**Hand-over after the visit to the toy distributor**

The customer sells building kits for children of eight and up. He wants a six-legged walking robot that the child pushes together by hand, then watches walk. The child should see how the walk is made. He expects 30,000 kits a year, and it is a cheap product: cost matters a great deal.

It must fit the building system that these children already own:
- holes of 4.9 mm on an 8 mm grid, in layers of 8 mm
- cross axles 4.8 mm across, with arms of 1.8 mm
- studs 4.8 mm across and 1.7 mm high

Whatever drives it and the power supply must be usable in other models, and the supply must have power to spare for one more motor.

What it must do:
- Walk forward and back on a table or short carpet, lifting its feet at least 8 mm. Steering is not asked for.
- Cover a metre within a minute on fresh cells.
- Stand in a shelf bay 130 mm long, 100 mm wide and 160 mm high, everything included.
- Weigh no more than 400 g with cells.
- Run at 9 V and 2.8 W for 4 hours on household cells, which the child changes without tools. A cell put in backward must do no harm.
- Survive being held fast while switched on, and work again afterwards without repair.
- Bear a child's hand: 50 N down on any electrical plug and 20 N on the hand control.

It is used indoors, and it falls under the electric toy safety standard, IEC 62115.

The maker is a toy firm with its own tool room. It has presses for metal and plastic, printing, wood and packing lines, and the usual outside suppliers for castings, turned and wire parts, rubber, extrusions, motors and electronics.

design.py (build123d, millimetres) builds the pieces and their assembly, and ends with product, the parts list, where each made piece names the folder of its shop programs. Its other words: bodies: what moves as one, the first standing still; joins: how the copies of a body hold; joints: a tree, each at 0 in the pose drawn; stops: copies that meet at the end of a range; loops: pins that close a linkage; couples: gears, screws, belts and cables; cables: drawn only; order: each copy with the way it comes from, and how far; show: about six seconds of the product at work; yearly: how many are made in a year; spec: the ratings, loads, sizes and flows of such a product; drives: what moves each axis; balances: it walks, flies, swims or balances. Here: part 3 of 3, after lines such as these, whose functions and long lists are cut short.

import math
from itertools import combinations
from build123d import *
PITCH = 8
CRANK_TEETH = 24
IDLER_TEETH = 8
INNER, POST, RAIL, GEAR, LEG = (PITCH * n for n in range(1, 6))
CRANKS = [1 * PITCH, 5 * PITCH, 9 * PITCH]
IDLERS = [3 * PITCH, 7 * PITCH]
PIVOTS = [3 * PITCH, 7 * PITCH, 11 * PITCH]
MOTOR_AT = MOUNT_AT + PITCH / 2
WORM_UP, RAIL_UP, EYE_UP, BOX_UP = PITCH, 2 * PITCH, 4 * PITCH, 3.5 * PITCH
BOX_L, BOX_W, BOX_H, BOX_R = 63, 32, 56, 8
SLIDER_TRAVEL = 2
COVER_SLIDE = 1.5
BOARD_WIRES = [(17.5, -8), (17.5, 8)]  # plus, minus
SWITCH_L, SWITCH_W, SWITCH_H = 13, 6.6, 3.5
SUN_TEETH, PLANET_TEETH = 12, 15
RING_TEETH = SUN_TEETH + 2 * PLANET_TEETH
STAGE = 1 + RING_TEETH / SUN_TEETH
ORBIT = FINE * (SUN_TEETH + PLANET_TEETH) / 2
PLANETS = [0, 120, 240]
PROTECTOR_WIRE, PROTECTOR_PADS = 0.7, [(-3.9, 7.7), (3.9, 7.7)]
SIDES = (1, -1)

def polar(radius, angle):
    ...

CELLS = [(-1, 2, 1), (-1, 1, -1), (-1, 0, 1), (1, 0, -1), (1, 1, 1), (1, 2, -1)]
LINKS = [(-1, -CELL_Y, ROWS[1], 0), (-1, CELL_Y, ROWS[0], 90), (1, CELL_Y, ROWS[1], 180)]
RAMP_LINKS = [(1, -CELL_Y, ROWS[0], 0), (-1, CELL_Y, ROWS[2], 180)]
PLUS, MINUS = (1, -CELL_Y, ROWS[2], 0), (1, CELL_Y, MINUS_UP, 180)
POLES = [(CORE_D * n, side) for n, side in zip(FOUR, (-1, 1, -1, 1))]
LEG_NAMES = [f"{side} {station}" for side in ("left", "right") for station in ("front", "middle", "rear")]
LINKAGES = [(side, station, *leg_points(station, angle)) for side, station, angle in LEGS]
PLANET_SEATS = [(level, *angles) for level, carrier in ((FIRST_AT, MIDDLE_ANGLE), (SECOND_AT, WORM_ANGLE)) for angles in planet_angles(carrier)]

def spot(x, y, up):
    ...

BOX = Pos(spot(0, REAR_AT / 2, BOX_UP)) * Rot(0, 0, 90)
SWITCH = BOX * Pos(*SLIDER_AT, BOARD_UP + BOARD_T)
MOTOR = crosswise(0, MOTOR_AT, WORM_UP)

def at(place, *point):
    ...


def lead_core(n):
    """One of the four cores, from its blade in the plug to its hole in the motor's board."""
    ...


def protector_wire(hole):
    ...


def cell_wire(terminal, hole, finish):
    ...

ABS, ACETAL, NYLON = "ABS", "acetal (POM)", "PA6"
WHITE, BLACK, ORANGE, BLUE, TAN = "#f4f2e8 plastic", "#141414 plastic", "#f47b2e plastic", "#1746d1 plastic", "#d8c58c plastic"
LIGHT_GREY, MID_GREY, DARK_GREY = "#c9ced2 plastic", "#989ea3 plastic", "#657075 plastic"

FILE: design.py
MADE = {
    "Leg": (ABS, BLACK), "Rocker": (ABS, ORANGE), "Rear upright": (ABS, WHITE, "rocker"), "Upper rail": (ABS, WHITE), "Lower rail": (ABS, WHITE),
    "Front upright": (ABS, WHITE), "L beam": (ABS, ORANGE), "Bracket": (ABS, BLACK), "T beam": (ABS, BLACK), "Bearing block": (ABS, WHITE),
    "Motor mount": (ABS, BLACK), "Rear connector": (ABS, LIGHT_GREY), "Eye carrier": (ACETAL, BLUE), "Eye": (ABS, WHITE), "Stud pin": (ACETAL, BLUE),
    "Pivot pin": (ACETAL, LIGHT_GREY), "Friction pin": (ACETAL, BLACK), "Axle pin": (ACETAL, TAN),
    "Box axle pin": (ACETAL, BLACK, "friction_axle_pin"), "Upright axle pin": (ACETAL, BLUE, "friction_axle_pin"),
    "Tie axle": (ACETAL, TAN), "Mount axle": (ACETAL, LIGHT_GREY), "Drive axle": (ACETAL, MID_GREY), "Worm shaft": (ACETAL, LIGHT_GREY),
    "Anchor axle": (ACETAL, BLACK, "worm_shaft"), "Lead clamp": (ABS, LIGHT_GREY),
    "Worm": (ACETAL, MID_GREY), "Worm wheel": (NYLON, LIGHT_GREY), "Idler": (NYLON, LIGHT_GREY), "Crank gear": (ACETAL, DARK_GREY),
    "Box shell": (ABS, LIGHT_GREY), "Cell carrier": (ABS, DARK_GREY), "Battery cover": (ABS, MID_GREY), "Slider": (ABS, ORANGE),
    "Socket": ("PBT-GF30", MID_GREY), "Plug body": (ABS, DARK_GREY), "Plug base": (ACETAL, DARK_GREY),
    "Motor nose": (ABS, DARK_GREY), "Motor shell": (ABS, LIGHT_GREY), "Ring gear": (NYLON, WHITE), "Pinion": (NYLON, WHITE),
    "Sun carrier": (NYLON, WHITE), "Output carrier": (NYLON, ORANGE), "Planet": (ACETAL, WHITE),
    "Switch board": ("FR4", "green plastic"), "Motor board": ("FR4", "green plastic"),
    "Cell link": ("stainless spring steel 301", "nickel"), "Ramp link": ("stainless spring steel 301", "nickel"),
    "Plus terminal": ("stainless spring steel 301", "nickel"), "Minus terminal": ("stainless spring steel 301", "nickel"),
    "Plug contact": ("phosphor bronze", "nickel"), "Socket contact": ("phosphor bronze", "nickel"),
}
SPRINGY = ["Cell link", "Ramp link", "Minus terminal", "Socket contact", "Plug contact"]
CAN_MOTOR = "small brushed DC motor 130, 9 V, 8200 rpm, stall 0.0076 N m at 0.85 A, knurled shaft"
SLIDE_SWITCH = "slide switch DP3T, centre off, 13 x 6.6, 2 mm travel, 1 A 30 V"
PIECES = {name: {"folder": folder[0] if folder else name.lower().replace(" ", "_"), "material": material, "finish": finish} for name, (material, finish, *folder) in MADE.items()}
PIECES.update({name: {**PIECES[name], "flexible": True} for name in SPRINGY})
PIECES.update({
    "Box screw": {"bought": "TAPPING 2.2x6.5", "finish": "nickel"},
    "Cell": {"bought": "CELL AA", "grams": 23},
    "Motor can": {"bought": CAN_MOTOR, "material": "steel", "finish": "zinc steel", "grams": 16.6},
    "Motor shaft": {"bought": CAN_MOTOR, "material": "steel", "finish": "steel", "grams": 0.3},
    "Thermal protector": {"bought": "miniature bimetal thermal protector 13.5 x 5.4 x 2.4, opens at 70 C, resets itself, 2 A 24 V", "material": "PBT-GF30", "finish": "white plastic", "grams": 0.4},
    "Slide switch": {"bought": SLIDE_SWITCH, "material": "zinc steel", "finish": "zinc steel", "grams": 0.7},
    "Switch lever": {"bought": SLIDE_SWITCH, "material": "pom", "finish": "black plastic", "grams": 0.05},
})


def copies(name, *numbers):
    return [f"{name}-{n}" for n in numbers]


def hinge(name, on, moves, place, axis, **words):
    return {"name": name, "type": "hinge", "on": on, "moves": moves, "at": place, "axis": axis, **words}


def put(names, way=None, travel=2 * PITCH):
    return {"put": names, "from": way, "travel": travel} if way else {"put": names}


LEFT, RIGHT, FRONT, REAR, ABOVE, BELOW = [1, 0, 0], [-1, 0, 0], [0, -1, 0], [0, 1, 0], [0, 0, 1], [0, 0, -1]


def both_sides(name, first=1, count=1, each=None, travel=2 * PITCH):
    """Copies that are pushed on from the left, then their fellows from the right."""
    return [put(copies(name, *range(n, n + count)), way, travel) for n, way in ((first, LEFT), (first + (each or count), RIGHT))]


bodies = {
    "frame": ["Lower rail-1"],
    "rotor": ["Motor shaft-1", "Pinion-1"],
    "sun carrier": ["Sun carrier-1"],
    "worm": ["Output carrier-1", "Worm shaft-1", "Worm-1"],  # the worm also floats 0.4 along its shaft
    "front cranks": ["Drive axle-1", "Worm wheel-1", *copies("Crank gear", 1, 4), *copies("Pivot pin", 1, 4)],
    "slider": ["Slider-1", "Switch lever-1"],
}
MOTOR_AXIS = spot(0, MOTOR_AT, WORM_UP)
joints = [
    hinge("crank", "frame", "front cranks", spot(0, CRANKS[0], 0), LEFT),
    hinge("worm", "frame", "worm", MOTOR_AXIS, REAR),
    hinge("sun carrier", "frame", "sun carrier", MOTOR_AXIS, REAR),
    hinge("rotor", "frame", "rotor", MOTOR_AXIS, REAR),
    {"name": "slider", "type": "slide", "on": "frame", "moves": "slider", "at": at(SWITCH, 0, 0, SWITCH_H), "axis": FRONT,
     "range": [-SLIDER_TRAVEL, SLIDER_TRAVEL], "holds_by": ["Switch lever-1", "Slide switch-1"]},
]
couples = [{"follows": "worm", "drive": "crank", "ratio": IDLER_TEETH, "between": ["Worm-1", "Worm wheel-1"]}]
loops = []
CONTACTS = dict(zip([*copies("Cell link", 1, 2, 3), *copies("Ramp link", 1, 2), "Plus terminal-1", "Minus terminal-1"], [*LINKS, *RAMP_LINKS, PLUS, MINUS]))
joins = [
    ["Pinion-1", "Motor shaft-1", "press"], ["Worm shaft-1", "Output carrier-1", "press"], ["Worm wheel-1", "Drive axle-1", "press"],
    ["Slider-1", "Switch lever-1", "press"], ["Tie axle-1", "Bearing block-1", "press"], ["Mount axle-1", "Motor mount-1", "press"],
    ["Motor shell-1", "Motor nose-1", "snap"], ["Motor board-1", "Motor can-1", "solder"], ["Anchor axle-1", "Motor mount-1", "press"],
    ["Lead clamp-1", "Motor board-1", "press"], ["Thermal protector-1", "Motor can-1", "glue"],
    ["Switch board-1", "Cell carrier-1", "press"], ["Slide switch-1", "Switch board-1", "solder"],
    ["Plug base-1", "Plug body-1", "snap"], ["Plug body-1", "Socket-1", "press"],
    *[[name, "Cell carrier-1", "press"] for name in CONTACTS],
    *[[name, "Socket-1", "press"] for name in copies("Socket contact", 1, 2, 3, 4)],
    *[[name, "Switch board-1", "solder"] for name in copies("Socket contact", 1, 2, 3, 4)],
    *[[name, "Plug base-1", "press"] for name in copies("Plug contact", 1, 2, 3, 4)],
    ["Friction pin-15", "Rear connector-1", "snap"], ["Friction pin-15", "T beam-1", "snap"],
]
for n in (1, 2):
    held = [("Front upright", "Upper rail"), ("Bracket", "Upper rail"), ("Bracket", "Upper rail"), ("Rear upright", "Upper rail"), ("Rear upright", "Lower rail")]
    joins += [[f"Friction pin-{5 * (n - 1) + k}", f"{name}-{n}", "snap"] for k, pair in enumerate(held, 1) for name in pair]
    joins += [[f"Friction pin-{10 + n}", name, "snap"] for name in ("Motor mount-1", "Motor nose-1")]
    joins += [[f"Friction pin-{12 + n}", name, "snap"] for name in ("T beam-1", "Box shell-1")]
    joins += [
        [f"L beam-{n}", "Mount axle-1", "press"], [f"L beam-{n}", "Tie axle-1", "press"], ["Eye carrier-1", f"Bracket-{n}", "snap"],
        [f"Stud pin-{n}", "Eye carrier-1", "snap"], [f"Eye-{n}", f"Stud pin-{n}", "press"],
        [f"Box axle pin-{n}", "Box shell-1", "snap"], [f"Box axle pin-{n}", f"Bracket-{n}", "press"],
        [f"Upright axle pin-{n}", f"Rear upright-{n}", "snap"], [f"Upright axle pin-{n}", "Rear connector-1", "press"],
        [f"Battery cover-{n}", "Cell carrier-1", "snap"],
    ]

# Two planetary stages, from the worm back to the rotor
for carrier, sun, sun_copy, first in (("worm", "sun carrier", "Sun carrier-1", 4), ("sun carrier", "rotor", "Pinion-1", 1)):
    for n in range(first, first + len(PLANETS)):
        level, way, _ = PLANET_SEATS[n - 1]
        bodies[f"planet {n}"] = [f"Planet-{n}"]
        joints.append(hinge(f"planet {n}", carrier, f"planet {n}", at(MOTOR, *polar(ORBIT, way), level), REAR))
        couples.append({"follows": f"planet {n}", "drive": carrier, "ratio": -RING_TEETH / PLANET_TEETH, "between": [f"Planet-{n}", "Ring gear-1"], "planet": True})
    couples.append({"follows": sun, "drive": carrier, "ratio": STAGE, "between": [sun_copy, f"Planet-{first}"], "planet": True})

# The side trains and the six linkages
for n, (name, (side, station, pin, top)) in enumerate(zip(LEG_NAMES, LINKAGES), 1):
    crank, axle = "front cranks", "Drive axle-1"
    if station:
        k = station + 2 * (side < 0)
        crank, axle, idler_name = f"{name} crank", f"Axle pin-{k}", f"{name} idler"
        before = f"{LEG_NAMES[n - 2]} crank" if station > 1 else "crank"
        bodies[crank] = [f"Crank gear-{n}", axle, f"Pivot pin-{n}"]
        bodies[idler_name] = [f"Idler-{k}", f"Axle pin-{k + 4}"]
        joints.append(hinge(idler_name, "frame", idler_name, spot(side * RAIL, IDLERS[station - 1], 0), LEFT))
        joints.append(hinge(crank, "frame", crank, spot(side * RAIL, CRANKS[station], 0), LEFT))
        couples.append({"follows": idler_name, "drive": before, "ratio": -CRANK_TEETH / IDLER_TEETH, "between": [f"Idler-{k}", f"Crank gear-{n - 1}"]})
        couples.append({"follows": crank, "drive": idler_name, "ratio": -IDLER_TEETH / CRANK_TEETH, "between": [f"Crank gear-{n}", f"Idler-{k}"]})
        joins.append([f"Idler-{k}", f"Axle pin-{k + 4}", "press"])
        joins += [[f"Axle pin-{m}", f"Lower rail-{1 + (side < 0)}", "snap"] for m in (k, k + 4)]
    bodies[f"{name} leg"] = [f"Leg-{n}"]
    bodies[f"{name} rocker"] = [f"Rocker-{n}", f"Pivot pin-{n + 6}"]
    joints.append(hinge(f"{name} leg", crank, f"{name} leg", spot(side * LEG, *pin), LEFT))
    joints.append(hinge(f"{name} rocker", "frame", f"{name} rocker", spot(side * GEAR, PIVOTS[station], RAIL_UP), LEFT))
    loops.append({"between": [f"{name} leg", f"{name} rocker"], "at": spot(side * LEG, *top), "axis": LEFT})
    joins += [
        [f"Crank gear-{n}", axle, "press"], [f"Pivot pin-{n}", f"Crank gear-{n}", "snap"], [f"Pivot pin-{n + 6}", f"Rocker-{n}", "snap"],
        [f"Pivot pin-{n + 12}", f"Upper rail-{1 + (side < 0)}", "snap"],
        [f"Pivot pin-{n + 12}", f"Rocker-{n}", "snap"], [f"Pivot pin-{n}", f"Leg-{n}", "snap"],
    ]

CELL_TILT = 19
CELL_PIVOTS = [(-21, -7), (-21, -11.5), (-21, -7)]  # for each row


def cell_step(n):
    """A cell is tucked under the wide side of its opening and swung in."""
    side, level, _ = CELLS[n - 1]
    turned = BOX * Rot(0, 0, 180 * (side > 0))
    way = Vector(at(turned, *polar(1, -CELL_TILT))) - Vector(at(turned, 0, 0))
    return {"put": [f"Cell-{n}"], "turn": {"at": at(turned, *CELL_PIVOTS[level]), "axis": ABOVE, "angle": -CELL_TILT}, "from": list(way), "travel": BOX_L}


# The factory builds the motor, its plug and the battery box; the user pushes the rest together, and sets each crank as it is drawn.
# The gears of the motor are greased in the factory; the user greases the worm's thread, collars and shaft and the drive axle from the kit's sachet of silicone grease.
# The lead and the wires have no steps of their own: each is soldered to its board or terminal before that meets any plastic
order = [
    {"group": "motor", "steps": [
        put(["Motor can-1", "Motor shaft-1"]),
        put(["Motor board-1"], REAR),
        put(["Thermal protector-1"], ABOVE),
        put(["Lead clamp-1"], REAR),
        put(["Ring gear-1"], FRONT, 3 * PITCH),
        put(["Pinion-1"], FRONT),
        put(copies("Planet", 1, 2, 3), FRONT),
        put(["Sun carrier-1"], FRONT),
        put(copies("Planet", 4, 5, 6), FRONT),
        put(["Output carrier-1"], FRONT),
        put(["Motor nose-1"], FRONT, 7 * PITCH),
        put(["Motor shell-1"], REAR, 4 * PITCH),
    ]},
    # The lead is laid on the base, unstripped; the body snaps on and clamps it, and the contacts are pressed through its cores. Nothing is soldered.
    {"group": "plug", "steps": [put(["Plug base-1"]), put(["Plug body-1"], ABOVE), put(copies("Plug contact", 1, 2, 3, 4), ABOVE)]},
    {"group": "socket", "steps": [put(["Socket-1"]), put(copies("Socket contact", 1, 2, 3, 4), ABOVE)]},
    {"group": "board", "steps": [
        put(["Switch board-1"]),
        put(["Slide switch-1", "Switch lever-1"], ABOVE),
        put(["@socket"], ABOVE),
        put(["Slider-1"], ABOVE),
    ]},
    {"group": "battery box", "steps": [
        put(["Cell carrier-1"]),
        *[put([name], LEFT if y < 0 else RIGHT, BOX_W) for name, (_, y, _, _) in CONTACTS.items()],
        put(["@board"], ABOVE),
        put(["Box shell-1"], ABOVE, BOX_H + 2 * PITCH),
        put(["Box screw-1"], REAR),
        put(["Box screw-2"], FRONT),
        *[cell_step(n) for n in range(1, len(CELLS) + 1)],
        *[{"put": [f"Battery cover-{n}"], "path": [[0, 0, -COVER_SLIDE], [s * BOX_W, 0, 0]]} for n, s in enumerate(SIDES, 1)],
    ]},
    {"group": "rear mount", "steps": [
        put(["T beam-1"]),
        put(copies("Friction pin", 13, 14, 15), FRONT),
        put(["Rear connector-1"], FRONT),
        *both_sides("Upright axle pin"),
    ]},
    {"group": "face", "steps": [put(["Eye carrier-1"]), put(copies("Stud pin", 1, 2), FRONT), put(["Eye-1"], FRONT), put(["Eye-2"], FRONT)]},
    {"group": "top", "steps": [
        put(["@battery box"]),
        put(["@rear mount"], REAR, 3 * PITCH),
        *both_sides("Rear upright"),
        *both_sides("Box axle pin"),
        put(["Bracket-1"], LEFT),
        put(["@face"], RIGHT, 5 * PITCH),
        put(["Bracket-2"], RIGHT),
    ]},
    put(["@motor"]),
    put(copies("Friction pin", 11, 12), FRONT),
    put(["Motor mount-1"], FRONT),
    put(["Mount axle-1"], LEFT, 3 * PITCH),
    put(["Worm shaft-1"], FRONT, 3 * PITCH),
    put(["Worm-1"], FRONT, 4 * PITCH),
    put(["Bearing block-1"], FRONT),
    put(["Tie axle-1"], LEFT, 5 * PITCH),
    put(["L beam-1"], LEFT, 4 * PITCH),
    put(["Worm wheel-1"], BELOW),
    put(["Drive axle-1"], LEFT, 7 * PITCH),
    put(["L beam-2"], RIGHT, 5 * PITCH),
    *both_sides("Front upright", travel=4 * PITCH),
    put(["@top"], ABOVE, 6 * PITCH),
    put(["Anchor axle-1"], LEFT, 6 * PITCH),
    *both_sides("Friction pin", count=5),
    *both_sides("Upper rail"),
    *both_sides("Lower rail", travel=3 * PITCH),
    *both_sides("Axle pin", count=2),
    *both_sides("Axle pin", first=5, count=2),
    *both_sides("Crank gear", count=3),
    *both_sides("Idler", count=2),
    *both_sides("Pivot pin", first=13, count=3),
    *both_sides("Rocker", count=3),
    *both_sides("Pivot pin", count=3),
    *both_sides("Pivot pin", first=7, count=3),
    *both_sides("Leg", count=3),
    put(["@plug"], ABOVE),
]

product = {
    "name": "Brick-built hexapod walking robot, a toy construction kit",
    "yearly": 30000,
    "pieces": PIECES,
    "bodies": bodies,
    "joins": joins,
    "joints": joints,
    "stops": [{"joint": "slider", "at": s * SLIDER_TRAVEL, "between": ["Switch lever-1", "Slide switch-1"]} for s in SIDES],
    "loops": loops,
    "couples": couples,
    # 0.036 N m at 275 rpm from the geared motor, 0.11 N m stalled. The worm gives 8 to 1 at 35 %, greased (friction 0.1):
    # of the 36 N mm, its thread takes 25, its collar 8 and its journals 3; the 27 N of thrust lie on 23 mm2.
    "drives": [{"joint": "crank", "by": ["Motor can-1", "Motor shaft-1"], "rated": 0.1, "peak": 0.3, "speed": 206}],
    "balances": True,
    # One rail: 9 V from six AA cells in series, through the red and black wires to the switch board and its 0.75 A resettable fuse.
    # The slide switch reverses the two inner poles of the socket and cuts them in the middle; the outer poles carry the rail unswitched.
    # The four-core lead reaches the motor board, where the inner cores feed the one motor (0.31 A at its rated load, 0.85 A stalled)
    # through the thermal protector on its can. Stalled on real cells it draws only 0.5 to 0.75 A, too near the rated load for a fuse:
    # the protector opens at 70 C whatever the current, and the rated load leaves the can at 62 C.
    # A green lamp on the switch board lights while the motor is switched on.
    # There is no brake, encoder, sensor or controller.
    "cables": [
        *[lead_core(n) for n in range(len(POLES))],
        *[cell_wire(*wire) for wire in zip((PLUS, MINUS), BOARD_WIRES, ("red plastic", "black plastic"))],
        *[protector_wire(hole) for hole in PROTECTOR_PADS],
    ],
    "order": order,
    "show": [
        {"move": {"slider": SLIDER_TRAVEL}, "seconds": 0.4},
        {"move": {"crank": 720}, "seconds": 3.5, "steady": True},
        {"move": {"slider": -SLIDER_TRAVEL}, "seconds": 0.5},
        {"move": {"crank": 360}, "seconds": 1.8, "steady": True},
        {"move": {"slider": 0}, "seconds": 0.3},
    ],
    "spec": {
        "size": [90, 110, 120], "grams": 325, "volts": 9, "watts": 2.8, "run_hours": 4, "use": "toy",
        "loads": [{"joint": "crank", "newton_metres": 0.1}, {"joint": "slider", "newtons": 20}, {"on": "Plug body-1", "newtons": 50, "way": BELOW}],
    },
}
